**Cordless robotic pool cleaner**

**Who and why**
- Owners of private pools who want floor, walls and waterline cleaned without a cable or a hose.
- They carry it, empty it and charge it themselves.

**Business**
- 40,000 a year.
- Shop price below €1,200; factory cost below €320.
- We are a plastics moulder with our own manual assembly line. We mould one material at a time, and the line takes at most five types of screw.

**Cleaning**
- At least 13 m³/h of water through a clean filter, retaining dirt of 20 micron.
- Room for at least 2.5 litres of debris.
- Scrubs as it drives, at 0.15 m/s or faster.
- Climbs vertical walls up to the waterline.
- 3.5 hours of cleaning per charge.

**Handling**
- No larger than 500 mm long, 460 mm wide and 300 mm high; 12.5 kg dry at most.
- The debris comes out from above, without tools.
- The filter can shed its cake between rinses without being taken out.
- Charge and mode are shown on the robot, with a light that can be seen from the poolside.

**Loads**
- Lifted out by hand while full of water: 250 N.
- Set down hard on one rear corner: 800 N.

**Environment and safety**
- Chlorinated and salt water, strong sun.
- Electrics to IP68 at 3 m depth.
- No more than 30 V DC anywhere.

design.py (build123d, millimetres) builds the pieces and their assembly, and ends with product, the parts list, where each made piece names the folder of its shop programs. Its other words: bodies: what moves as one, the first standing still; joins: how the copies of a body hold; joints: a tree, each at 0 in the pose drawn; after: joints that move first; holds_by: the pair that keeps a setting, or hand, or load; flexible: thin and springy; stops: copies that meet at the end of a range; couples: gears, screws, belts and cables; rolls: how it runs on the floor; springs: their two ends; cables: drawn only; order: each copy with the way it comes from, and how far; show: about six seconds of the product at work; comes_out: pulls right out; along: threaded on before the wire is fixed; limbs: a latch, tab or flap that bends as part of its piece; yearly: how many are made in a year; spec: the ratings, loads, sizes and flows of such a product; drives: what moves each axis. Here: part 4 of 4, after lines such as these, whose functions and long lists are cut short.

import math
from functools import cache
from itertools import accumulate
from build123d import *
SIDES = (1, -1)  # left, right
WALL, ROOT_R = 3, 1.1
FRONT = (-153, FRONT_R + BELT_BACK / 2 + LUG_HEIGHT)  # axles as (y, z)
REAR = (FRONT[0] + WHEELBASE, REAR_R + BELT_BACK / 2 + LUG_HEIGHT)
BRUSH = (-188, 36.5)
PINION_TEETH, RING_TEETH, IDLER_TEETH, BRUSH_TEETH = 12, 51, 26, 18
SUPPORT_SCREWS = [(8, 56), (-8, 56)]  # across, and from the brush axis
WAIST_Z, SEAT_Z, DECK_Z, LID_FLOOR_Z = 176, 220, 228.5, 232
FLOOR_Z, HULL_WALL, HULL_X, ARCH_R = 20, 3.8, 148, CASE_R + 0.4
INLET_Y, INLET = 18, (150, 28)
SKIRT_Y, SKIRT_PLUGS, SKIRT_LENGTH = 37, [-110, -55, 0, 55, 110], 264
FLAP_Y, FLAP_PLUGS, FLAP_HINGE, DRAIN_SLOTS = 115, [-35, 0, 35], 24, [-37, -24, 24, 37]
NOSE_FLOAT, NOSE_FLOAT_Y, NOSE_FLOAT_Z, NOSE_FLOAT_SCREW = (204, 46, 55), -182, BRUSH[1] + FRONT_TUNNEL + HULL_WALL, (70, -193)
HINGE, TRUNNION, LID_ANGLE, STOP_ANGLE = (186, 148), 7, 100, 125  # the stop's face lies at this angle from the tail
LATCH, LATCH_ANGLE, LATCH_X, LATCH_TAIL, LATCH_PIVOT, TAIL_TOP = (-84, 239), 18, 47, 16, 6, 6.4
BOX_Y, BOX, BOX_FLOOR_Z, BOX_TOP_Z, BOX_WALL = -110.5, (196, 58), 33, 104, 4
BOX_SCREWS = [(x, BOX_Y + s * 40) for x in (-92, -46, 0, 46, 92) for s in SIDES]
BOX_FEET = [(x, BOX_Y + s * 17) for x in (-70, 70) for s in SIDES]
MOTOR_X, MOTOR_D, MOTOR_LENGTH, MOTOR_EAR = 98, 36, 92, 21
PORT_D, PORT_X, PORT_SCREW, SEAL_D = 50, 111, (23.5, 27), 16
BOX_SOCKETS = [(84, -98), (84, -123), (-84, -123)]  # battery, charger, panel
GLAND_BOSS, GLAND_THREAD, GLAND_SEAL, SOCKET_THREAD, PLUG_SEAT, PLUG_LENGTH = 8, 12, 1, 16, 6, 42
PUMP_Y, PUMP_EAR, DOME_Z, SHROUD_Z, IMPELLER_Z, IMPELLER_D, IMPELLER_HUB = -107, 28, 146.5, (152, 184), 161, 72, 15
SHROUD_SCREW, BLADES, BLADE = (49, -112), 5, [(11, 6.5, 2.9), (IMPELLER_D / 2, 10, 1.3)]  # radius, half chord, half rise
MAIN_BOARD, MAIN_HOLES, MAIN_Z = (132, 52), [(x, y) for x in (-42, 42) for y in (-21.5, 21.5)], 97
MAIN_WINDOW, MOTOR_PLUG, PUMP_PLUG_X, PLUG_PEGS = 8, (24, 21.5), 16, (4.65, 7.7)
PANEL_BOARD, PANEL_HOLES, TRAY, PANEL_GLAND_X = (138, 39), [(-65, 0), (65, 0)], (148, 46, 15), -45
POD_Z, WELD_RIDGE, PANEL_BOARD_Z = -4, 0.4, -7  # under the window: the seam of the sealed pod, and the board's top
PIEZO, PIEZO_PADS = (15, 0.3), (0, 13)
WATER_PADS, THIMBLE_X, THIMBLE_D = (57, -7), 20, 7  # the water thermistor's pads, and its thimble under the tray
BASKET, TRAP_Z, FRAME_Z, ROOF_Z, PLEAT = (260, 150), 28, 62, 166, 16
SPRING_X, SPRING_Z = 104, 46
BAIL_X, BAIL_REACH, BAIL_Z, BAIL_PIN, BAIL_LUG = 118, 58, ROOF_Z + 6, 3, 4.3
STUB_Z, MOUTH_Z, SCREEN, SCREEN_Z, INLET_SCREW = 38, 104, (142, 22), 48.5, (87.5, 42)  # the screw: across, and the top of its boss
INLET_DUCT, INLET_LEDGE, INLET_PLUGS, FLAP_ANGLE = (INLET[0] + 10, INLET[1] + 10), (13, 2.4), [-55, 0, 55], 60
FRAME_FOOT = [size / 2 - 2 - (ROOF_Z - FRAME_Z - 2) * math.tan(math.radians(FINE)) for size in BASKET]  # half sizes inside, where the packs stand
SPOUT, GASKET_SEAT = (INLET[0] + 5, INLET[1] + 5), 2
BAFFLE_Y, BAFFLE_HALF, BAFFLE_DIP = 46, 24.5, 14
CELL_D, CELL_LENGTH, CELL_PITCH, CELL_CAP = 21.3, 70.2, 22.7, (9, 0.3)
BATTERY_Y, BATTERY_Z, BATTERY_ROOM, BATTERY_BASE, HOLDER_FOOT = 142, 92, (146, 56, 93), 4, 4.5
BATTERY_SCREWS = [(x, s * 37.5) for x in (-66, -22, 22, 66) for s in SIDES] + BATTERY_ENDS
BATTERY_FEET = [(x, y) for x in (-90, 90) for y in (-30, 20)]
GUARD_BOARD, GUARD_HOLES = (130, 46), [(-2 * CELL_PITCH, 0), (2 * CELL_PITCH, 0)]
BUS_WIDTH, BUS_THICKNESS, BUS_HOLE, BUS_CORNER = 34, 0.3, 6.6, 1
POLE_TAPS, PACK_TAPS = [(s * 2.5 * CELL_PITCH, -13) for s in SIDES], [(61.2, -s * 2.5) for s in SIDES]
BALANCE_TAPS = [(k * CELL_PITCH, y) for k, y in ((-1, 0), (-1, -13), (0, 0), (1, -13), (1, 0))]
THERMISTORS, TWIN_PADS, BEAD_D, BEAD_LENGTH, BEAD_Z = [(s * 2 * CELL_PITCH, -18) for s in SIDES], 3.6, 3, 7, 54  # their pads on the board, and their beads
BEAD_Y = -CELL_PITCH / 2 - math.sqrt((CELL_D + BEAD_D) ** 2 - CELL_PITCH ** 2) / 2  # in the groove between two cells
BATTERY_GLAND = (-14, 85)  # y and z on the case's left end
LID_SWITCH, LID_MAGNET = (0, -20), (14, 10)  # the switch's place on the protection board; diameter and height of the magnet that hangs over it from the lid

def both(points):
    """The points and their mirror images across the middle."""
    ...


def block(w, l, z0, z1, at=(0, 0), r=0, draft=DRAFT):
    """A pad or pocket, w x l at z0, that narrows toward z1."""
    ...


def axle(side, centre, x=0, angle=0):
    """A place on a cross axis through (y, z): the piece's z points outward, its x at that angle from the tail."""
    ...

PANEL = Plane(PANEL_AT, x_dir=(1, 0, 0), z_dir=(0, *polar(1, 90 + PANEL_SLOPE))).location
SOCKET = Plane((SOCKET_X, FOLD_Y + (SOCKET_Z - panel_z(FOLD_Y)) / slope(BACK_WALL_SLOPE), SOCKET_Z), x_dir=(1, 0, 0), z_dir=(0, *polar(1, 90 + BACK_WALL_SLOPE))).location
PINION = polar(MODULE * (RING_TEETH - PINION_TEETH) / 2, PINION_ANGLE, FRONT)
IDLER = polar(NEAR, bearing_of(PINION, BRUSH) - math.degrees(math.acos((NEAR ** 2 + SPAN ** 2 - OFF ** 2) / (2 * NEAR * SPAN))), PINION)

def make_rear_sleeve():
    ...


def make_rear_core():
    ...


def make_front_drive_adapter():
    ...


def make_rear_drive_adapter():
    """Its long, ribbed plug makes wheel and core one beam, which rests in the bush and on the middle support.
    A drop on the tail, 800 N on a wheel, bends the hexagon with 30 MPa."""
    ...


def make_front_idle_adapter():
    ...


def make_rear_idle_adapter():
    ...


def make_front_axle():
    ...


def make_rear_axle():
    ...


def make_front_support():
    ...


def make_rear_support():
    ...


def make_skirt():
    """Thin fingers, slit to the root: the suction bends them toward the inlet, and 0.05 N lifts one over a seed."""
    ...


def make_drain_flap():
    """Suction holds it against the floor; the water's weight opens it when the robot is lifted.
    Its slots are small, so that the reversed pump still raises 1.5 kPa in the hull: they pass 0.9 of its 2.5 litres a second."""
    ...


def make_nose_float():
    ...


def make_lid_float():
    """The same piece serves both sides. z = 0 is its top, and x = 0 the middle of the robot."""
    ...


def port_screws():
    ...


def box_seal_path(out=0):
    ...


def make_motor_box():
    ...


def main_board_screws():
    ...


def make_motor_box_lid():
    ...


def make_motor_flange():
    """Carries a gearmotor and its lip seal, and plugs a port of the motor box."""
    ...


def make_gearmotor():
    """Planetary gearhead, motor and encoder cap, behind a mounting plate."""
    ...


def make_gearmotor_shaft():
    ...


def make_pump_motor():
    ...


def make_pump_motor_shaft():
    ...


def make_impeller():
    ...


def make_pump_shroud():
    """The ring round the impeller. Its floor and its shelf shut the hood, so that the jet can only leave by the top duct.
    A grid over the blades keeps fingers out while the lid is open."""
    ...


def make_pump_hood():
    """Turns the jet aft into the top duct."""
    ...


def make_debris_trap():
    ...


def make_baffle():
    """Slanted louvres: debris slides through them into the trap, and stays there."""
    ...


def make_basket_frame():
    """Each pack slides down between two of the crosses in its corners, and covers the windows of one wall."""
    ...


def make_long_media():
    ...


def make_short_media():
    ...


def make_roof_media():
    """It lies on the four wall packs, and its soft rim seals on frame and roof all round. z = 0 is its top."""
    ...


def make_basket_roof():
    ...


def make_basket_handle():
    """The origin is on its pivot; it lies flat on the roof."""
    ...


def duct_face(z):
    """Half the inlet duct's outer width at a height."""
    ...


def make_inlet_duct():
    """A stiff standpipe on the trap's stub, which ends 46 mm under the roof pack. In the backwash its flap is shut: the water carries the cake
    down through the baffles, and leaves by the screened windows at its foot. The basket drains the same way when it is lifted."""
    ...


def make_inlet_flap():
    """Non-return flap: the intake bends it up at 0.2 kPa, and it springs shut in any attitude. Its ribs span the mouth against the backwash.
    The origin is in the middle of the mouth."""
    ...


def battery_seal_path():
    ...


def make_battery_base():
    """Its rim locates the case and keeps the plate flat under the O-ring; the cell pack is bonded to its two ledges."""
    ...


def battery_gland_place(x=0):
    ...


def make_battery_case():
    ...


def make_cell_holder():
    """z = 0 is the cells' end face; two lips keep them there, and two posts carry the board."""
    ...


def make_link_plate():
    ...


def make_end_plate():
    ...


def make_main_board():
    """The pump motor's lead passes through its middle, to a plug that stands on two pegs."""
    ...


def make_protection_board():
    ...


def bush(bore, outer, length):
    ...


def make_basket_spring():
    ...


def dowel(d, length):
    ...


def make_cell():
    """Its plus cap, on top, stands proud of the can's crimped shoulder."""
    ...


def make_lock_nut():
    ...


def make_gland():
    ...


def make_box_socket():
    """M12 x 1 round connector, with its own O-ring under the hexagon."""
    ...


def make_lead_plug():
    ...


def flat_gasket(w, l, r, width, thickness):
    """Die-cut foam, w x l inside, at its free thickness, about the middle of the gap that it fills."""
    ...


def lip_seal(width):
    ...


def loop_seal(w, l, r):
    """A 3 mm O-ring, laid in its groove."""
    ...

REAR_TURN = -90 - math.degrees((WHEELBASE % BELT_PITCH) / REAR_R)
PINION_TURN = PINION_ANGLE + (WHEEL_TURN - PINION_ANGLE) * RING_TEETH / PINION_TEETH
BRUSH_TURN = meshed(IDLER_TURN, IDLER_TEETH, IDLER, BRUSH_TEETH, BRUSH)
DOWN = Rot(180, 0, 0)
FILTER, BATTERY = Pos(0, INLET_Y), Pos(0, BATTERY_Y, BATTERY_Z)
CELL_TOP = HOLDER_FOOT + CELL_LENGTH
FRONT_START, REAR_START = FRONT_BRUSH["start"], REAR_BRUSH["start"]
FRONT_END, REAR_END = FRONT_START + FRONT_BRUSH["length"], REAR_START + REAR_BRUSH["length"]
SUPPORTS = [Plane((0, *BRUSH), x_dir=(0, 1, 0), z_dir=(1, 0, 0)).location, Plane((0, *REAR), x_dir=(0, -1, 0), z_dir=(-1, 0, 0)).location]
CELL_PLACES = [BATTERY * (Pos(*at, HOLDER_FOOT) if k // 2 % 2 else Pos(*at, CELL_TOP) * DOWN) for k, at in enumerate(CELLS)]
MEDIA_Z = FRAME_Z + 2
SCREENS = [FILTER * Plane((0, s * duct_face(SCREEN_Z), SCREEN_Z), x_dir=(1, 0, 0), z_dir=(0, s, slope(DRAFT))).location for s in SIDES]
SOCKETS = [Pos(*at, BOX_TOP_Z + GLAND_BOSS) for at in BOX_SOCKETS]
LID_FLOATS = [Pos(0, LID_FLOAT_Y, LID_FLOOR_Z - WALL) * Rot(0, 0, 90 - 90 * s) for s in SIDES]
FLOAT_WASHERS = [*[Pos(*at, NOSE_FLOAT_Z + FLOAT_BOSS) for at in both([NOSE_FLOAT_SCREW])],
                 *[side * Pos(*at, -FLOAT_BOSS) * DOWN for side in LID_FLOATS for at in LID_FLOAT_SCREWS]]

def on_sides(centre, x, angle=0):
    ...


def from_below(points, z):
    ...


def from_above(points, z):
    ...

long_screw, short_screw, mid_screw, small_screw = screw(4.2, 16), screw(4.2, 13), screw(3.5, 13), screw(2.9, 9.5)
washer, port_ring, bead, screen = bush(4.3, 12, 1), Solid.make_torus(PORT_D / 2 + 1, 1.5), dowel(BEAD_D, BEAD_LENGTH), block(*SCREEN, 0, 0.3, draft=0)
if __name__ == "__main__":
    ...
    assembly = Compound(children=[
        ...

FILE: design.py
        *[at * make_front_drive_adapter() for at in on_sides(BRUSH, FRONT_END, BRUSH_TURN)],  # Front drive adapter
        *[at * make_front_idle_adapter() for at in on_sides(BRUSH, FRONT_START, BRUSH_TURN)],  # Front idle adapter
        *[at * make_rear_sleeve() for at in on_sides(REAR, REAR_START, 5)],  # Rear sleeve
        *[at * make_rear_core() for at in on_sides(REAR, REAR_START, REAR_TURN)],  # Rear core
        *[at * make_rear_drive_adapter() for at in on_sides(REAR, REAR_END, REAR_TURN)],  # Rear drive adapter
        *[at * make_rear_idle_adapter() for at in on_sides(REAR, REAR_START, REAR_TURN)],  # Rear idle adapter
        SUPPORTS[0] * make_front_support(),  # Front support-1
        SUPPORTS[1] * make_rear_support(),  # Rear support-1
        axle(1, BRUSH) * make_front_axle(),  # Front axle-1
        axle(1, REAR) * make_rear_axle(),  # Rear axle-1
        *[Pos(x, centre[0] + way * y, FLOOR_Z - 3) * DOWN * mid_screw for centre, way in ((BRUSH, 1), (REAR, -1)) for x, y in SUPPORT_SCREWS],  # Support screw
        *[Pos(0, INLET_Y + s * SKIRT_Y, FLOOR_Z) * Rot(0, 0, 90 - 90 * s) * make_skirt() for s in SIDES],  # Skirt
        Pos(0, FLAP_Y, FLOOR_Z) * make_drain_flap(),  # Drain flap-1
        Pos(0, NOSE_FLOAT_Y, NOSE_FLOAT_Z) * make_nose_float(),  # Nose float-1
        *[at * make_lid_float() for at in LID_FLOATS],  # Lid float
        *[at * washer for at in FLOAT_WASHERS],  # Float washer
        *[at * Pos(0, 0, 1) * short_screw for at in FLOAT_WASHERS],  # Float screw
        Pos() * make_motor_box(),  # Motor box-1
        *[at * short_screw for at in from_below(BOX_FEET, FLOOR_Z)],  # Motor unit screw
        Pos(0, BOX_Y, BOX_TOP_Z - 1.2) * loop_seal(*box_seal_path()),  # Box O-ring-1
        Pos() * make_motor_box_lid(),  # Motor box lid-1
        *[at * mid_screw for at in from_above(BOX_SCREWS, BOX_TOP_Z + BOX_WALL)],  # Box screw
        SOCKETS[0] * make_box_socket(),  # Battery socket-1
        SOCKETS[1] * make_box_socket(),  # Charger socket-1
        SOCKETS[2] * make_box_socket(),  # Panel socket-1
        SOCKETS[0] * Pos(0, 0, PLUG_SEAT) * make_lead_plug(),  # Battery plug-1
        SOCKETS[1] * Pos(0, 0, PLUG_SEAT) * make_lead_plug(),  # Charger plug-1
        SOCKETS[2] * Pos(0, 0, PLUG_SEAT) * make_lead_plug(),  # Panel plug-1
        Pos(0, BOX_Y, BOX_FLOOR_Z + BOX_WALL) * block(60, 44, 0, 4.5, r=4, draft=0),  # Desiccant-1
        *[at * make_motor_flange() for at in on_sides(PINION, MOTOR_X)],  # Motor flange
        *[at * port_ring for at in on_sides(PINION, PORT_X - 2.1)],  # Flange O-ring
        *[at * Pos(*hole) * mid_screw for at in on_sides(PINION, PORT_X + 3) for hole in port_screws()],  # Flange screw
        *[at * lip_seal(7) for at in on_sides(PINION, PORT_X - 4)],  # Drive seal
        *[at * make_gearmotor() for at in on_sides(PINION, MOTOR_X)],  # Gearmotor
        *[at * make_gearmotor_shaft() for at in on_sides(PINION, MOTOR_X, PINION_TURN)],  # Gearmotor shaft
        *[at * Pos(s * MOTOR_EAR, 0) * DOWN * small_screw for at in on_sides(PINION, MOTOR_X - 2) for s in SIDES],  # Gearmotor screw
        Pos(0, PUMP_Y, BOX_TOP_Z) * make_pump_motor(),  # Pump motor-1
        Pos(0, PUMP_Y, BOX_TOP_Z) * make_pump_motor_shaft(),  # Pump motor shaft-1
        *[at * mid_screw for at in from_below(both([(PUMP_EAR, PUMP_Y)]), BOX_TOP_Z - 2.5)],  # Pump motor screw
        *[Pos(0, PUMP_Y, DOME_Z + z) * lip_seal(5) for z in (3, 8)],  # Pump seal
        Pos(0, BOX_Y, MAIN_Z) * DOWN * make_main_board(),  # Main board-1
        *[at * small_screw for at in from_below(main_board_screws(), MAIN_Z - 1.6)],  # Main board screw
        Pos(0, PUMP_Y, IMPELLER_Z) * make_impeller(),  # Impeller-1
        Pos(0, PUMP_Y, IMPELLER_Z + 13.6) * make_lock_nut(),  # Impeller nut-1
        Pos() * make_pump_shroud(),  # Pump shroud-1
        Pos() * make_pump_hood(),  # Pump hood-1
        *[at * mid_screw for at in from_above(both([SHROUD_SCREW]), SHROUD_Z[0] + 2 * WALL)],  # Hood screw
        *[at * make_basket_spring() for at in from_above(both([(SPRING_X, INLET_Y)]), FLOOR_Z + HULL_WALL)],  # Basket spring
        FILTER * Pos(0, 0, (FLOOR_Z + HULL_WALL + TRAP_Z) / 2) * flat_gasket(SPOUT[0] - 1, SPOUT[1] - 1, 5, 4, 6),  # Spout gasket-1
        FILTER * make_debris_trap(),  # Debris trap-1
        FILTER * Pos(0, 0, FRAME_Z - GASKET_SEAT / 2) * flat_gasket(BASKET[0] - 5, BASKET[1] - 5, 0.6, 2.5, 3),  # Trap gasket-1
        *[FILTER * Pos(0, s * BAFFLE_Y) * make_baffle() for s in SIDES],  # Baffle
        FILTER * make_inlet_duct(),  # Inlet duct-1
        *[at * screen for at in SCREENS],  # Trap screen
        FILTER * Pos(0, 0, MOUTH_Z) * make_inlet_flap(),  # Inlet flap-1
        *[FILTER * Pos(s * INLET_SCREW[0], 0, INLET_SCREW[1] + INLET_LEDGE[1]) * mid_screw for s in SIDES],  # Inlet screw
        FILTER * make_basket_frame(),  # Basket frame-1
        *[FILTER * Pos(0, s * (FRAME_FOOT[1] - PLEAT / 2), MEDIA_Z) * Rot(0, 0, 90 + 90 * s) * make_long_media() for s in SIDES],  # Long media
        *[FILTER * Pos(s * (FRAME_FOOT[0] - PLEAT / 2), 0, MEDIA_Z) * Rot(0, 0, 90 * s) * make_short_media() for s in SIDES],  # Short media
        FILTER * Pos(0, 0, ROOF_Z) * make_roof_media(),  # Roof media-1
        FILTER * make_basket_roof(),  # Basket roof-1
        FILTER * Pos(0, 0, BAIL_Z) * make_basket_handle(),  # Basket handle-1
        *[FILTER * at * dowel(BAIL_PIN, 10) for at in on_sides((0, BAIL_Z), BAIL_X - 5.5)],  # Handle pin
        BATTERY * make_battery_base(),  # Battery base-1
        *[BATTERY * at * short_screw for at in from_above(BATTERY_FEET, 0)],  # Battery foot screw
        *[BATTERY * at * make_cell_holder() for at in (Pos(0, 0, HOLDER_FOOT) * DOWN, Pos(0, 0, CELL_TOP))],  # Cell holder
        *[at * make_cell() for at in CELL_PLACES],  # Cell
        *[at * Pos(0, 0, CELL_LENGTH - CELL_CAP[1]) * bush(CELL_CAP[0] + 2, 21, CELL_CAP[1]) for at in CELL_PLACES],  # Insulating ring
        *[BATTERY * Pos(x, BEAD_Y, BEAD_Z - BEAD_LENGTH) * bead for x, _ in THERMISTORS],  # Cell thermistor
        *[BATTERY * Pos(k * CELL_PITCH, 0, CELL_TOP if k % 2 else HOLDER_FOOT - BUS_THICKNESS) * make_link_plate() for k in (-2, 0, 2, -1, 1)],  # Link plate
        *[BATTERY * Pos(s * 2.5 * CELL_PITCH, 0, CELL_TOP) * make_end_plate() for s in SIDES],  # End plate
        BATTERY * Pos(0, 0, CELL_TOP + HOLDER_FOOT) * make_protection_board(),  # Protection board-1
        BATTERY * Pos(*LID_SWITCH, CELL_TOP + HOLDER_FOOT + 1.6) * block(4, 3, 0, 1.5, draft=0),  # Lid switch-1
        *[BATTERY * at * small_screw for at in from_above(GUARD_HOLES, CELL_TOP + HOLDER_FOOT + 1.6)],  # Protection board screw
        BATTERY * Pos(0, 0, 1.2) * loop_seal(*battery_seal_path()),  # Battery O-ring-1
        BATTERY * make_battery_case(),  # Battery case-1
        *[BATTERY * at * mid_screw for at in from_below(BATTERY_SCREWS, -BATTERY_BASE)],  # Battery screw
        BATTERY * battery_gland_place(GLAND_BOSS + GLAND_SEAL) * make_gland(),  # Battery gland-1
    ])


DARK, BLUE, GLOSS, GREY, WHITE, LIT = "#23272e plastic", "#7f9fb5 plastic", "#121417 plastic", "#3d4045 plastic", "#e6e6e0 plastic", "#35e6f0 plastic"
POM, FILLED, STIFF = "acetal (POM)", "PP-GF30", "PBT-GF30"
MARINE = ("stainless steel 316", "stainless steel")
MADE = {
    "Chassis": (FILLED, "#1f2631 plastic"), "Nose plate": ("ASA", "#2a2b2d plastic"), "Waist band": ("ASA", BLUE), "Light bar": ("PC", LIT),
    "Front shell": ("ASA", DARK), "Handle top": ("ASA", BLUE), "Handle bottom": (STIFF, DARK), "Panel window": ("PC", GLOSS), "Light guide": ("PC", LIT),
    "Panel tray": ("PC", "clear"),
    "Hinge arm": (STIFF, DARK), "Lid shell": ("ASA", DARK), "Lid cover": ("ASA", GLOSS), "Outlet grille": ("ASA", DARK),
    "Top duct": ("ABS", GLOSS), "Latch": (POM, DARK),
    "Track": ("TPU", "#3d4045 rubber"), "Side cover": ("ASA", "#2c2f36 plastic"), "Front wheel": (POM, GREY), "Rear wheel": (POM, GREY), "Wheel bush": (POM, WHITE),
    "Wheel disc": (POM, WHITE),
    "Left gear case": (STIFF, "#1f2631 plastic"), "Right gear case": (STIFF, "#1f2631 plastic"), "Drive shaft": MARINE, "Front axle": MARINE, "Rear axle": MARINE,
    "Pinion": (POM, WHITE), "Idler": (POM, WHITE), "Brush gear": (POM, WHITE), "Brush bush": (POM, WHITE), "Rear bush": (POM, WHITE), "Shaft bush": (POM, WHITE),
    "Coupler": MARINE,
    "Left front sleeve": ("TPU", "#3d4045 rubber"), "Right front sleeve": ("TPU", "#3d4045 rubber"), "Rear sleeve": ("TPU", "#3d4045 rubber"),
    "Front core": ("PVC", GREY), "Rear core": ("PVC", GREY),
    "Front drive adapter": (FILLED, DARK), "Rear drive adapter": (FILLED, DARK), "Front idle adapter": (POM, DARK), "Rear idle adapter": (POM, DARK),
    "Front support": (POM, DARK), "Rear support": (POM, DARK),
    "Skirt": ("rubber EPDM", "black rubber"), "Drain flap": ("rubber EPDM", "black rubber"), "Nose float": ("foam", "white foam"), "Lid float": ("foam", "white foam"),
    "Motor box": (STIFF, GLOSS), "Motor box lid": (STIFF, GLOSS), "Motor flange": (STIFF, GREY), "Impeller": ("PA6-GF30", GREY), "Pump shroud": ("ABS", GLOSS),
    "Pump hood": ("ABS", GLOSS),
    "Debris trap": ("PP", GREY), "Baffle": ("PP", "#8b9097 plastic"), "Inlet duct": ("ABS", GREY), "Inlet flap": ("rubber EPDM", "black rubber"),
    "Basket frame": ("ABS", GREY), "Basket roof": ("ABS", GREY), "Basket handle": (FILLED, BLUE),
    "Battery base": ("PC-ABS V0", GREY), "Battery case": ("PC-ABS V0", GREY), "Cell holder": ("PC-ABS V0", GLOSS), "Link plate": ("nickel silver", "nickel"),
    "End plate": ("nickel silver", "nickel"),
    "Main board": ("FR4", "green"), "Panel board": ("FR4", "green"), "Protection board": ("FR4", "green"),
    "Latch spring": MARINE,
}
# The screws form their own threads in plastic, and the plastic's grip locks them.
A4 = {"material": "stainless steel 316", "finish": "stainless steel"}
STAINLESS = {
    "TAPPING 4.2x16": ["Shell screw", "Handle screw", "Wheel screw", "Case screw", "Hinge screw"],
    "TAPPING 4.2x13": ["Band screw", "Tie screw", "Rear wheel screw", "Idler screw", "Brush screw", "Motor unit screw", "Battery foot screw", "Float screw"],
    "TAPPING 3.5x13": ["Lid screw", "Support screw", "Box screw", "Flange screw", "Pump motor screw", "Hood screw", "Battery screw", "Inlet screw"],
    "TAPPING 2.9x9.5": ["Nose screw", "Grip screw", "Panel screw", "Gearmotor screw", "Main board screw", "Protection board screw"],
    "grooved pin ISO 8741 3 x 10": ["Handle pin"], "ISO10511 M4": ["Impeller nut"],
    "large washer ISO 7093 4.3 x 12 x 1": ["Idler washer", "Brush washer", "Float washer", "Handle washer"],
}
GEARMOTOR = "planetary gear motor 36 mm, 24 V 15 W, 51:1, 128 rpm, 1 N m, with Hall encoder and 8 mm stainless shaft"
PUMP_MOTOR = "brushless motor 42 mm, 24 V 50 W, 3100 rpm, 0.15 N m, with built-in driver, two ball bearings and 8 mm stainless shaft"
NBR = {"material": "rubber NBR", "finish": "black rubber"}
SPONGE = {"material": "foam", "finish": "black foam"}
MEDIA = {"material": "fabric", "finish": "#eeeac8 fabric"}
CODINGS = {"Battery": "T-coded, 4 poles, 12 A", "Charger": "B-coded, 3 poles, 4 A", "Panel": "A-coded, 5 poles, 4 A"}  # no plug fits another's socket
BOUGHT = {
    "Gearmotor": {"bought": GEARMOTOR, "material": "steel", "finish": "zinc steel", "grams": 500}, "Gearmotor shaft": {"bought": GEARMOTOR, **A4, "grams": 15},
    "Pump motor": {"bought": PUMP_MOTOR, "material": "steel", "finish": "black paint", "grams": 340},
    "Pump motor shaft": {"bought": PUMP_MOTOR, **A4, "grams": 24,
                         "threads": [{"male": True, "d": 4, "pitch": 0.7, "from": [0, 0, IMPELLER_Z - BOX_TOP_Z + 11], "to": [0, 0, IMPELLER_Z - BOX_TOP_Z + 21]}]},
    "Cell": {"bought": "lithium-ion cell 21700, 3.6 V 4.8 Ah", "material": "steel", "finish": "#3f8f6a plastic", "grams": 69},
    "Insulating ring": {"bought": "fish paper ring for 21700 cells, self-adhesive, 11 x 21 x 0.3", "material": "card", "finish": "#5f7f6a plastic", "grams": 0.1},
    **{name: {"bought": "NTC thermistor 10k, epoxy bead 3 x 7, with insulated leads", "material": "bakelite", "finish": "black plastic", "grams": 0.2}
       for name in ("Cell thermistor", "Water thermistor")},
    "Drive seal": {"bought": "sprung lip seal 8 x 16 x 7 NBR", **NBR, "grams": 3}, "Pump seal": {"bought": "sprung lip seal 8 x 16 x 5 NBR", **NBR, "grams": 2},
    "Flange O-ring": {"bought": "ORING 49x3", **NBR}, "Box O-ring": {"bought": "O-ring 163 x 3 NBR", **NBR, "grams": 5},
    "Battery O-ring": {"bought": "O-ring 130 x 3 NBR", **NBR, "grams": 4},
    **{name: {"bought": "GLAND M12", "finish": "black plastic"} for name in ("Panel gland", "Battery gland")},
    "Gland washer": {"bought": "sealing washer 12 x 17 x 1.2 NBR", **NBR, "grams": 0.2},
    **{f"{use} socket": {"bought": f"round connector M12, panel socket with O-ring, M16 x 1.5, {coding}, IP68", "material": "PA6", "finish": "black plastic", "grams": 12,
                         "threads": [{"male": True, "d": SOCKET_THREAD, "pitch": 1.5, "from": [0, 0, 0], "to": [0, 0, -GLAND_BOSS]},
                                     {"male": True, "d": 12, "pitch": 1, "from": [0, 0, PLUG_SEAT], "to": [0, 0, PLUG_SEAT + 8]}]} for use, coding in CODINGS.items()},
    **{f"{use} plug": {"bought": f"round connector M12, moulded cable plug, {coding}, IP68", "material": "PA6", "finish": "black plastic", "grams": 10,
                       "threads": [{"male": False, "d": 12, "pitch": 1, "from": [0, 0, 0], "to": [0, 0, 8]}]} for use, coding in CODINGS.items()},
    "Rim seal": {"bought": "EPDM sponge cord 4 mm, closed-cell, 1400 long", **SPONGE, "grams": 7},
    "Lid seal": {"bought": "die-cut EPDM sponge strip, self-adhesive, 2.2 x 0.9, 140 long", **SPONGE, "grams": 0.1},
    "Spout gasket": {"bought": "die-cut EPDM sponge gasket, 162 x 40 x 6", **SPONGE, "grams": 2},
    "Trap gasket": {"bought": "die-cut EPDM sponge gasket, self-adhesive, 260 x 150 x 3", **SPONGE, "grams": 1},
    "Piezo disc": {"bought": "piezo key element 15 x 0.3, 10 nF, with two leads", "material": "brass C260", "finish": "brass", "grams": 0.4},
    "Charging socket": {"bought": "potted magnetic charging socket, 2 poles, 30 V 3 A, IP68", "material": "ABS", "finish": DARK, "grams": 12},
    "Desiccant": {"bought": "silica gel pouch 10 g, self-adhesive", "material": "fabric", "finish": "white fabric", "grams": 10},
    "Lid magnet": {"bought": "neodymium magnet N42 12 x 8, sealed in ABS, 14 x 10", "material": "ABS", "finish": "black plastic", "grams": 7.5},
    "Lid switch": {"bought": "Hall switch for either pole, on by 9.5 mT, off by 3 mT, 4 x 3 x 1.5 with three legs", "material": "bakelite", "finish": "black plastic",
                   "grams": 0.1},
    "Long media": {"bought": "pleated polyester filter pack in a soft PU rim, 15 micron, 216 x 86 x 16", **MEDIA, "grams": 45},
    "Short media": {"bought": "pleated polyester filter pack in a soft PU rim, 15 micron, 106 x 86 x 16", **MEDIA, "grams": 26},
    "Roof media": {"bought": "pleated polyester filter pack in a soft PU rim, 15 micron, 256 x 146 x 16", **MEDIA, "grams": 80},
    "Trap screen": {"bought": "die-cut polyester mesh, 100 micron, 142 x 22", "material": "fabric", "finish": "white fabric", "grams": 0.3},
}
HANDS = {"left": 1, "right": 2}  # the number of each side's copy
UP, UNDER, ACROSS = [0, 0, 1], [0, 0, -1], [1, 0, 0]


def copies(name, last, first=1):
    return [f"{name}-{k}" for k in range(first, last + 1)]


def put(names, way=None, travel=30):
    return {"put": [names] if isinstance(names, str) else names, **({"from": list(way), "travel": travel} if way else {})}


def group(name, *steps):
    return {"group": name, "steps": list(steps)}


def point(place, *local):
    return [round(v, 2) for v in (place * Pos(*local)).position]


def way_of(place, *local):
    return [round(b - a, 3) for a, b in zip(place.position, (place * Pos(*local)).position)]


def side_bodies(hand, n):
    return {f"{hand} wheel": [f"Front wheel-{n}"], f"{hand} pinions": [f"Drive shaft-{n}", f"Pinion-{n}", f"Pinion-{n + 2}", f"Coupler-{n}", f"Gearmotor shaft-{n}"],
            f"{hand} idler": [f"Idler-{n}"],
            f"{hand} front brush": [f"{hand.title()} front sleeve-1",
                                    *[f"{p}-{n}" for p in ("Front core", "Front drive adapter", "Front idle adapter", "Brush gear", "Brush washer", "Brush screw")]],
            f"{hand} rear brush": [f"{p}-{n}" for p in ("Rear sleeve", "Rear core", "Rear drive adapter", "Rear idle adapter", "Rear wheel", "Rear wheel screw")]}


def side_joints(hand, n):
    s = SIDES[n - 1]
    return [{"name": f"{hand} {name}", "type": "hinge", "on": "frame", "moves": f"{hand} {name}", "at": [s * x, *centre], "axis": ACROSS}
            for name, centre, x in (("wheel", FRONT, 179), ("pinions", PINION, 150), ("idler", IDLER, 141), ("front brush", BRUSH, 70), ("rear brush", REAR, 80))]


def side_couples(hand, n):
    return [{"follows": f"{hand} pinions", "drive": f"{hand} wheel", "ratio": RING_TEETH / PINION_TEETH, "between": [f"Pinion-{n + 2}", f"Front wheel-{n}"]},
            {"follows": f"{hand} idler", "drive": f"{hand} pinions", "ratio": -PINION_TEETH / IDLER_TEETH, "between": [f"Idler-{n}", f"Pinion-{n}"]},
            {"follows": f"{hand} front brush", "drive": f"{hand} idler", "ratio": -IDLER_TEETH / BRUSH_TEETH, "between": [f"Brush gear-{n}", f"Idler-{n}"]},
            {"follows": f"{hand} rear brush", "drive": f"{hand} wheel", "between": [f"Rear wheel-{n}", f"Front wheel-{n}"], "belt": f"Track-{n}"}]


def side_joins(hand, n):
    pressed = [(f"Pinion-{n}", f"Drive shaft-{n}"), (f"Pinion-{n + 2}", f"Drive shaft-{n}"), (f"Drive seal-{n}", f"Motor flange-{n}"), (f"Pump seal-{n}", "Motor box lid-1"),
               *[(f"{kind} bush-{n}", "Chassis-1") for kind in ("Brush", "Rear", "Shaft")], (f"{hand.title()} front sleeve-1", f"Front core-{n}"),
               (f"Rear sleeve-{n}", f"Rear core-{n}"), (f"Handle pin-{n}", "Basket roof-1"), (f"Basket spring-{n}", "Chassis-1")]
    snapped = [(f"Side cover-{n}", "Chassis-1"), (f"Skirt-{n}", "Chassis-1"),
               *[(f"{end} {kind} adapter-{n}", f"{end} core-{n}") for end in ("Front", "Rear") for kind in ("drive", "idle")]]
    return [*[[a, b, "press"] for a, b in pressed], *[[a, b, "snap"] for a, b in snapped], [f"Trap screen-{n}", "Inlet duct-1", "glue"]]


def drive_steps(hand, n):
    out, into = [SIDES[n - 1], 0, 0], [-SIDES[n - 1], 0, 0]
    return [group(f"{hand} drive", put(f"Motor flange-{n}"), put(f"Drive seal-{n}", out), put([f"Gearmotor-{n}", f"Gearmotor shaft-{n}"], into, 40),
                  put(copies("Gearmotor screw", 2 * n, 2 * n - 1), into, 100), put(f"Flange O-ring-{n}", into, 110))]


def brush_steps(end, n, sleeve_):
    out, into = [SIDES[n - 1], 0, 0], [-SIDES[n - 1], 0, 0]
    return group(f"{end} brush {n}", put(f"{end} core-{n}"), put(sleeve_, out, 150), put(f"{end} drive adapter-{n}", out), put(f"{end} idle adapter-{n}", into))

def side_steps(hand, n):
    out, into = [SIDES[n - 1], 0, 0], [-SIDES[n - 1], 0, 0]
    in_turn = [[f"Brush bush-{n}", f"Rear bush-{n}"], f"@{hand} shaft", f"Idler-{n}", f"Brush gear-{n}", [f"Idler washer-{n}", f"Brush washer-{n}"],
               [f"Idler screw-{n}", f"Brush screw-{n}"], f"{hand.title()} gear case-1", copies("Case screw", 3 * n, 3 * n - 2), f"Pinion-{n + 2}",
               *[f"{p}-{n}" for p in ("Wheel bush", "Front wheel", "Wheel disc", "Wheel screw", "Rear wheel", "Rear wheel screw", "Track", "Side cover")]]
    return [group(f"{hand} shaft", put(f"Drive shaft-{n}"), put(f"Pinion-{n}", out, 45), put(f"Shaft bush-{n}", into), put(f"Coupler-{n}", into)),
            *[put(names, out, 90) for names in in_turn]]


def sided(make):
    return [item for hand, n in HANDS.items() for item in make(hand, n)]


def lead(d, finish, *stops):
    return {"d": d, "finish": finish, "through": [["frame", list(at), list(way)] for at, way in stops]}


BASKET_COPIES = ["Debris trap-1", "Trap gasket-1", *copies("Baffle", 2), "Inlet duct-1", "Inlet flap-1", *copies("Trap screen", 2), *copies("Inlet screw", 2),
                 "Basket frame-1", *copies("Long media", 2), *copies("Short media", 2), "Roof media-1", "Basket roof-1", *copies("Handle pin", 2)]
NORMAL, OPEN = way_of(PANEL, 0, 0, 1), {"latch": LATCH_ANGLE, "lid": LID_ANGLE}
PANEL_DOWN, SOCKET_BACK, FORE, AFT, INWARD = way_of(PANEL, 0, 0, -1), way_of(SOCKET, 0, 0, -1), (0, -1, 0), (0, 1, 0), (-1, 0, 0)
PLUG_Z, GUARD_Z, FLAP_ROOT = MAIN_Z - 6, CELL_TOP + HOLDER_FOOT, -duct_face(MOUTH_Z) - 2


def onto_plug(socket):
    return (*socket, BOX_TOP_Z + GLAND_BOSS + PLUG_SEAT + PLUG_LENGTH), UNDER


def pigtail(socket):
    """From under a socket of the motor box to the plug at that end of the main board."""
    x, y = socket
    s = math.copysign(1, x)
    return lead(4, "black plastic", ((x, y, BOX_TOP_Z), UNDER), ((s * (MAIN_BOARD[0] / 2 - 1), y, PLUG_Z - 1), (-s, 0, 0)))


def motor_leads(*stops):
    """Plus, minus and the signal lead, side by side; each stop is a place, a direction and the step from one lead to the next."""
    return [lead(1.8, colour, *[(tuple(a + k * b for a, b in zip(at, apart)), way) for at, way, apart in stops])
            for k, colour in ((-1, "red plastic"), (0, "black plastic"), (1, "grey plastic"))]


def gearmotor_leads(s):
    """150 mm long, so that they are plugged in with the lid beside the box; the slack lies in a loop behind the motor."""
    y, flat, deep = BOX_Y + MOTOR_PLUG[1], (s * 2.5, 0, 0), (0, -2.2, 0)
    return motor_leads(((s * (MOTOR_X - MOTOR_LENGTH + 5), PINION[0] + MOTOR_D / 2 - 1, PINION[1]), AFT, flat), ((s * 26, y, 54), (s, 0, -0.4), deep),
                       ((s * 64, y, 50), (s, 0, 0), deep), ((s * 77, y, 62), UP, deep), ((s * 64, y, 74), (-s, 0, 0), deep), ((s * 40, y, 75), (-s, 0, 0.2), deep),
                       ((s * MOTOR_PLUG[0], y, PLUG_Z), UP, flat))


def thermistor_leads(x, y):
    return [lead(0.6, "black plastic", *[(point(BATTERY, x + s * dx, *at), UP) for dx, *at in ((0.4, BEAD_Y, BEAD_Z), (0.4, y, CELL_TOP - 9), (0.4, y, CELL_TOP),
                                                                                             (TWIN_PADS / 2, y, GUARD_Z))]) for s in SIDES]


def water_leads():
    """They lie along the tray's cool floor, and are long enough to bond the bead before the board goes in."""
    (x, y), floor = WATER_PADS, -TRAY[2]
    stops = [(THIMBLE_X, 0.4, floor, NORMAL), (THIMBLE_X + 2, 0.4, floor + 2, ACROSS), (THIMBLE_X + 10, 0.4, floor + 0.8, ACROSS),
             (x - 5, TWIN_PADS / 2, floor + 0.8, ACROSS), (x, TWIN_PADS / 2, PANEL_BOARD_Z - 1.6, NORMAL)]
    return [lead(0.6, "black plastic", *[(point(PANEL, along, y + s * dy, z), way) for along, dy, z, way in stops]) for s in SIDES]


def in_battery(d, finish, start, end):
    return lead(d, finish, (point(BATTERY, *start), UP), (point(BATTERY, *end), UP))


CABLES = [
    # the battery's lead lies in the gutter between the filter well and the waist band
    lead(6, "black rubber", (point(BATTERY, GUARD_BOARD[0] / 2 - 2, *BATTERY_GLAND), ACROSS), (point(BATTERY, 105, *BATTERY_GLAND), ACROSS),
         ((134, 121, 162), (0.75, -0.4, -0.5)), ((160, 92, 143), (0.3, -1, -0.15)), ((165.5, 60, 141), FORE), ((160, 0, 147), FORE), ((154, -50, 154), (-0.2, -1, 0.15)),
         ((128, -84, 174), (-0.8, -0.4, 0.5)), ((100, -96, 181), (-1, -0.1, -0.3)), onto_plug(BOX_SOCKETS[0])),
    # the charging lead loops round the sockets, so that it reaches its own with the top lifted by 200 mm
    lead(5, "black rubber", (point(SOCKET, 0, 0, -9), SOCKET_BACK), ((62, -106, 188), (0.2, 0.6, -1)), ((66, -86, 158), (0.1, 0.4, -1)), ((76, -78, 128), (0.8, 0.1, -0.6)),
         ((102, -80, 123), (1, -0.4, 0)), ((114, -102, 126), (0.1, -1, 0.1)), ((116, -130, 135), (0, -1, 0.7)), ((114, -142, 160), (-0.2, 0, 1)),
         ((100, -132, 180), (-1, 0.6, 0)), onto_plug(BOX_SOCKETS[1])),
    lead(5, "black rubber", (point(PANEL, PANEL_GLAND_X, 0, PANEL_BOARD_Z - 1.6), PANEL_DOWN), (point(PANEL, PANEL_GLAND_X, 0, -47), PANEL_DOWN), ((-66, -149, 121), INWARD),
         ((-100, -149, 126), (-1, 0, 0.4)), ((-119, -141, 152), (0, 0.3, 1)), ((-102, -128, 180), (1, 0.3, 0)), onto_plug(BOX_SOCKETS[2])),
    *[lead(0.6, colour, (point(PANEL, s * TWIN_PADS / 2, reach, POD_Z - PIEZO[1]), way_of(PANEL, 0, 1, -0.5)),
           (point(PANEL, PIEZO_PADS[0] + s * TWIN_PADS / 2, PIEZO_PADS[1], PANEL_BOARD_Z), PANEL_DOWN)) for s, reach, colour in ((-1, 3, "red plastic"), (1, 6.5, "black plastic"))],
    *map(pigtail, BOX_SOCKETS),
    *[core for s in SIDES for core in gearmotor_leads(s)],
    *motor_leads(*[(at, way, (0, 2.2, 0)) for at, way in (((0, PUMP_Y, BOX_TOP_Z - 2.5), UNDER), ((0, PUMP_Y, MAIN_Z + 2), UNDER), ((10, PUMP_Y, PLUG_Z), ACROSS),
                                                          ((PUMP_PLUG_X + 5, PUMP_Y, PLUG_Z + 1), ACROSS))]),
    *[core for at in THERMISTORS for core in thermistor_leads(*at)],
    *[in_battery(2.2, colour, (*at, CELL_TOP + BUS_THICKNESS), (*at, GUARD_Z)) for at, colour in zip(POLE_TAPS, ("red plastic", "black plastic"))],
    *[in_battery(1, "white plastic", (x, y, CELL_TOP + BUS_THICKNESS) if y else (x + math.copysign(4.7, x), y, HOLDER_FOOT), (x, y, GUARD_Z)) for x, y in BALANCE_TAPS],
    *water_leads(),
]

product = {
    "name": "Cordless robotic pool cleaner",
    "yearly": 40000,
    "pieces": {**{name: {"folder": name.lower().replace(" ", "_"), "material": material, "finish": finish} for name, (material, finish) in MADE.items()},
               "Basket spring": {"folder": "basket_spring", "material": "stainless steel 316", "finish": "stainless steel", "flexible": True},
               **{name: {"bought": size, **A4} for size, names in STAINLESS.items() for name in names}, **BOUGHT},
    "bodies": {"frame": ["Chassis-1"], **side_bodies("left", 1), **side_bodies("right", 2), "impeller": ["Impeller-1", "Impeller nut-1", "Pump motor shaft-1"],
               "lid": ["Lid shell-1", "Lid cover-1", "Outlet grille-1", "Top duct-1", "Lid magnet-1", *copies("Lid screw", 6), *copies("Latch spring", 2), *copies("Hinge arm", 2),
                       *copies("Hinge screw", 4), *copies("Lid seal", 2), *copies("Lid float", 2), *copies("Float washer", 6, 3), *copies("Float screw", 6, 3)],
               "latch": ["Latch-1"], "basket": BASKET_COPIES, "basket handle": ["Basket handle-1"]},
    # Cells, thermistors and holders are bonded with neutral silicone; the panel's pod is welded by ultrasound, and the bus plates are spot-welded.
    # The filter packs are held by their slots and by the roof, and come out to be rinsed.
    "joins": [*sided(side_joins), ["Light bar-1", "Waist band-1", "glue"], ["Light guide-1", "Panel tray-1", "weld"], ["Panel window-1", "Light guide-1", "glue"],
              ["Panel window-1", "Front shell-1", "glue"], ["Charging socket-1", "Front shell-1", "glue"], *[[seal, "Lid shell-1", "glue"] for seal in copies("Lid seal", 2)],
              ["Drain flap-1", "Chassis-1", "snap"], ["Rim seal-1", "Waist band-1", "glue"], ["Spout gasket-1", "Chassis-1", "press"], ["Trap gasket-1", "Basket frame-1", "glue"],
              ["Basket frame-1", "Debris trap-1", "snap"], ["Basket roof-1", "Basket frame-1", "snap"],
              ["Inlet flap-1", "Inlet duct-1", "snap"], ["Piezo disc-1", "Light guide-1", "glue"], ["Water thermistor-1", "Panel tray-1", "glue"],
              *[[f"Insulating ring-{n}", f"Cell-{n}", "glue"] for n in range(1, 13)], ["Cell thermistor-1", "Cell-12", "glue"], ["Cell thermistor-2", "Cell-2", "glue"],
              ["Lid magnet-1", "Top duct-1", "glue"], ["Lid switch-1", "Protection board-1", "glue"],  # the switch's legs are soldered as well
              ["Desiccant-1", "Motor box-1", "glue"], ["Cell holder-1", "Battery base-1", "glue"],
              *[[cell_, holder, "glue"] for cell_ in copies("Cell", 12) for holder in copies("Cell holder", 2)],
              *[[plate, f"Cell-{first + k}", "weld"] for plate, first in zip(copies("Link plate", 5), (1, 5, 9, 3, 7)) for k in range(4)],
              *[[plate, f"Cell-{first + k}", "weld"] for plate, first in zip(copies("End plate", 2), (11, 1)) for k in range(2)]],
    "joints": [*sided(side_joints),
               {"name": "impeller", "type": "hinge", "on": "frame", "moves": "impeller", "at": [0, PUMP_Y, IMPELLER_Z], "axis": UNDER},  # forward cleans, backward flushes
               {"name": "lid", "type": "hinge", "on": "frame", "moves": "lid", "at": [0, *HINGE], "axis": [-1, 0, 0], "range": [0, LID_ANGLE],
                "after": {"latch": LATCH_ANGLE}, "holds_by": "hand"},
               {"name": "latch", "type": "hinge", "on": "lid", "moves": "latch", "at": [0, *LATCH], "axis": [-1, 0, 0], "range": [0, LATCH_ANGLE]},
               {"name": "basket", "type": "slide", "on": "frame", "moves": "basket", "at": [0, INLET_Y, TRAP_Z], "axis": UP, "range": [0, 230], "after": OPEN,
                "comes_out": True, "holds_by": "hand"},
               {"name": "basket handle", "type": "hinge", "on": "basket", "moves": "basket handle", "at": [0, INLET_Y, BAIL_Z], "axis": [-1, 0, 0], "range": [0, 180],
                "after": OPEN, "holds_by": "hand"}],
    "stops": [{"joint": "lid", "at": 0, "between": ["Lid shell-1", "Waist band-1"]}, {"joint": "lid", "at": LID_ANGLE, "between": ["Hinge arm-1", "Waist band-1"]},
              {"joint": "latch", "at": 0, "between": ["Latch-1", "Lid cover-1"]}, {"joint": "latch", "at": LATCH_ANGLE, "between": ["Latch-1", "Top duct-1"]},
              *[{"joint": "basket handle", "at": angle, "between": ["Basket handle-1", "Basket roof-1"]} for angle in (0, 180)]],
    "limbs": [{"name": "inlet flap", "of": "Inlet flap-1", "box": [[-INLET[0], FLAP_ROOT, -1], [INLET[0], INLET[1], 10]],
               "at": [0, INLET_Y + FLAP_ROOT, MOUTH_Z + 0.75], "axis": ACROSS, "range": [0, FLAP_ANGLE]}],
    "couples": sided(side_couples),
    "springs": [{"copy": f"Latch spring-{n}", "from": ["lid", [s * (LATCH_X + 3.5), LATCH[0] + LATCH_TAIL, LID_FLOOR_Z]],
                 "to": ["latch", [s * (LATCH_X + 3.5), LATCH[0] + LATCH_TAIL, LATCH[1] + 3]]} for n, s in zip((1, 2), SIDES)],
    "rolls": {"along": [0, -1, 0], "wheels": [[f"{hand} rear brush", f"Rear wheel-{n}", f"Rear sleeve-{n}"] for hand, n in HANDS.items()], "driven_by": "left rear brush"},
    # At the battery's 21.6 V the gear motors turn at 115 rpm and the pump at up to 2,800; pinion and ring gear add 4.25 : 1, at 90 %.
    "drives": [*[{"joint": f"{hand} wheel", "by": [f"Gearmotor-{n}", f"Gearmotor shaft-{n}"], "rated": 3.8, "peak": 8, "speed": 162} for hand, n in HANDS.items()],
               {"joint": "impeller", "by": ["Pump motor-1", "Pump motor shaft-1"], "rated": 0.15, "peak": 0.25, "speed": 16800}],
    # Rails: battery 21.6 V (25.2 V full), 8.3 A at most through the protection board's 10 A fuse and its switches. These lie in the plus lead, so that
    # the minus lead, to which the serial bus is referred, is never opened.
    # 5 V 0.6 A from the main board's step-down converter; 3.3 V from a regulator on the main board and another on the panel board.
    # Each of the three leads ends in a plug of its own coding on the motor box, whose socket has a pigtail to the main board.
    # Battery lead, 6 mm: both poles and the serial bus. Charging lead, 5 mm: 25.6 V 2.5 A, through a diode that keeps the wet contacts dead.
    # Panel lead, 5 mm: 5 V, the serial line for lamps, radio and water thermistor, and the key's own core.
    # The key is a piezo disc behind the dimple: it answers to a push, and not to water. It starts the converter, which the controller then holds on.
    # Switched off, the robot takes 0.4 mA; after a month, or at 3.3 V a cell, the pack goes to sleep, and the charger wakes it.
    # Gear motors, 1 A and 2 A peak: one H-bridge and two cores each; a grey lead reaches the Hall encoder (3.3 V, two inputs).
    # Pump motor, 1.8 A and 4 A peak: two cores from the switched battery rail; speed, direction and tacho lines in a grey lead.
    # The controller opens the motors' rail when the key is pushed, when the charger is on, and when the pump runs dry.
    # When the lid opens, its switch makes the protection board cut the battery's plus lead, which still lets charge in. The key starts the robot again.
    # In the battery: both poles, five balance leads and the leads of two thermistors, from the cells to the protection board.
    "cables": CABLES,
    "order": [
        *sided(drive_steps),
        group("box lid", put("Motor box lid-1"), put("Pump seal-1", UP), put("Pump seal-2", UP), put([f"{use} socket-1" for use in CODINGS], UP),
              put(["Pump motor-1", "Pump motor shaft-1"], UNDER, 90),
              put(copies("Pump motor screw", 2), UNDER), put("Main board-1", UNDER), put(copies("Main board screw", 4), UNDER)),
        group("motor unit", put("Motor box-1"), put("Desiccant-1", UP, 80), put("@left drive", ACROSS, 110), put("@right drive", [-1, 0, 0], 110),
              put(copies("Flange screw", 4), ACROSS),
              put(copies("Flange screw", 8, 5), [-1, 0, 0]), put("Box O-ring-1", UP), put("@box lid", UP), put(copies("Box screw", 10), UP),
              put("Impeller-1", UP), put("Impeller nut-1", UP), put("Pump shroud-1", UP, 40), put("Pump hood-1", UP, 40), put(copies("Hood screw", 2), UP, 90)),
        *[group(f"cell {n}", put(f"Cell-{n}"), put(f"Insulating ring-{n}", way_of(at, 0, 0, 1))) for n, at in enumerate(CELL_PLACES, 1)],
        group("protection board", put("Protection board-1"), put("Lid switch-1", UP)),
        group("cell pack", put("Cell holder-1"), *[put(f"@cell {n}", UP) for n in range(1, 13)], put(copies("Cell thermistor", 2), FORE), put("Cell holder-2", UP),
              put(copies("Link plate", 3), UNDER),
              put([*copies("Link plate", 5, 4), *copies("End plate", 2)], UP),
              put("@protection board", UP), put(copies("Protection board screw", 2), UP)),
        group("battery", put("Battery base-1"), put("@cell pack", UP), put("Battery O-ring-1", UP, 100), put("Battery case-1", UP, 100),
              put(copies("Battery screw", 10), UNDER), put("Gland washer-2", ACROSS), put("Battery gland-1", ACROSS)),
        group("band", put("Waist band-1"), put("Light bar-1", [0, 1, 0]), put("Rim seal-1", UNDER, 60)),
        group("pod lid", put("Light guide-1"), put("Piezo disc-1", PANEL_DOWN)),
        group("panel", put("Panel tray-1"), put("Gland washer-1", PANEL_DOWN), put("Panel gland-1", PANEL_DOWN), put("Water thermistor-1", NORMAL),
              put("Panel board-1", NORMAL), put(copies("Panel screw", 2), NORMAL), put("@pod lid", NORMAL), put("Panel window-1", NORMAL)),
        group("handle", put("Handle top-1"), put("Handle bottom-1", UNDER, 50), put(copies("Grip screw", 2), UNDER)),
        group("front", put("Front shell-1"), put("@panel", NORMAL, 90), put("Charging socket-1", SOCKET_BACK), put("@handle", UP),
              put(copies("Handle washer", 6), UNDER, 70), put(copies("Handle screw", 6), UNDER, 70)),
        brush_steps("Front", 1, "Left front sleeve-1"), brush_steps("Front", 2, "Right front sleeve-1"), brush_steps("Rear", 1, "Rear sleeve-1"),
        brush_steps("Rear", 2, "Rear sleeve-2"),
        *[group(f"{end} brushes", put(f"{end} support-1"), put(f"{end} axle-1", ACROSS, 160), put(f"@{end} brush 1", ACROSS, 160),
                put(f"@{end} brush 2", [-1, 0, 0], 160)) for end in ("Front", "Rear")],
        group("frame", put("Basket frame-1"), put(copies("Long media", 2), UP, 110), put(copies("Short media", 2), UP, 110), put("Roof media-1", UP),
              put("Trap gasket-1", UNDER)),
        group("roof", put("Basket roof-1"), put("Basket handle-1", UP), put("Handle pin-1", ACROSS, 70), put("Handle pin-2", [-1, 0, 0], 70)),
        group("inlet", put("Inlet duct-1"), put("Trap screen-1", AFT), put("Trap screen-2", FORE), put("Inlet flap-1", UP)),
        group("basket", put("Debris trap-1"), put(copies("Baffle", 2), UP, 45), put("@inlet", UP, 70), put(copies("Inlet screw", 2), UP, 90), put("@frame", UP, 90),
              put("@roof", UP)),
        group("lid", put("Lid cover-1"), put("Outlet grille-1", UNDER, 50), put("Lid shell-1", UNDER, 50), put(copies("Lid seal", 2), FORE, 70), put("Latch-1", UNDER, 80),
              put(copies("Latch spring", 2), UNDER, 70),
              put("Top duct-1", UNDER, 70), put(copies("Lid screw", 6), UNDER, 70), put(copies("Lid float", 2), UNDER, 70),
              put(copies("Float washer", 6, 3), UNDER, 70), put(copies("Float screw", 6, 3), UNDER, 70), put("Lid magnet-1", UNDER)),
        group("top", put("@lid"), put("@front", UNDER, 110), put("@band", UNDER, 70), put(copies("Tie screw", 2), UNDER, 70),
              put(copies("Hinge arm", 2), UNDER, 140), put(copies("Hinge screw", 4), UNDER, 140)),
        put("Chassis-1"), put([*copies("Skirt", 2), "Drain flap-1"], UNDER), put([*copies("Basket spring", 2), "Spout gasket-1", "Nose float-1"], UP, 160),
        put(copies("Float washer", 2), UP, 90), put(copies("Float screw", 2), UP, 90),
        put("@motor unit", UP, 160), put(copies("Motor unit screw", 4), UNDER), put("@battery", UP, 100), put(copies("Battery foot screw", 4), UP, 110),
        put([f"{use} plug-1" for use in CODINGS], UP, 70), put("@basket", UP, 160), put("@top", UP, 130), put(copies("Band screw", 4), UNDER, 170),
        put(copies("Shell screw", 4), UNDER, 180),
        put("Nose plate-1", [0, -1, 0]), put("Nose screw-1", UNDER, 70), put("@Front brushes", UNDER, 80), put("@Rear brushes", UNDER, 80),
        put(copies("Support screw", 4), UNDER),
        *sided(side_steps),
    ],
    "show": [{"move": {"left wheel": 300, "right wheel": 300, "impeller": 3600, "inlet flap": FLAP_ANGLE}, "seconds": 2, "steady": True},
             {"move": {"left wheel": 150, "right wheel": 150, "impeller": 1800}, "seconds": 1, "steady": True},
             {"move": {"latch": LATCH_ANGLE, "inlet flap": 0}, "seconds": 0.4}, {"move": {"lid": LID_ANGLE}, "seconds": 1.2}, {"move": {"basket handle": 90}, "seconds": 0.5},
             {"move": {"basket": 200}, "seconds": 1}],
    # Pump 38 W (0.12 N m at 2,400 rpm and 80 %), drives 10 W, electronics 3 W: nine tenths of the 207 Wh last 3.6 hours.
    # The hull's rim and the lid's seam are sealed. The latch's slots, the air vents and the lid's lip leave 390 mm2, and pass less than a tenth of the pump's flow.
    "spec": {"size": [410, 450, 270], "grams": 11000, "volts": 21.6, "watts": 52, "ip": 68, "run_hours": 3.5,
             "loads": [{"on": "Handle bottom-1", "newtons": 250, "way": UP, "at": [0, -173, 245]}],  # lifted from the pool while full of water
             "flows": [{"of": "water", "bar": 0.032, "in": [0, INLET_Y, FLOOR_Z + 2], "out": [0, 93, 250], "open": {"inlet flap": FLAP_ANGLE}}]},
}
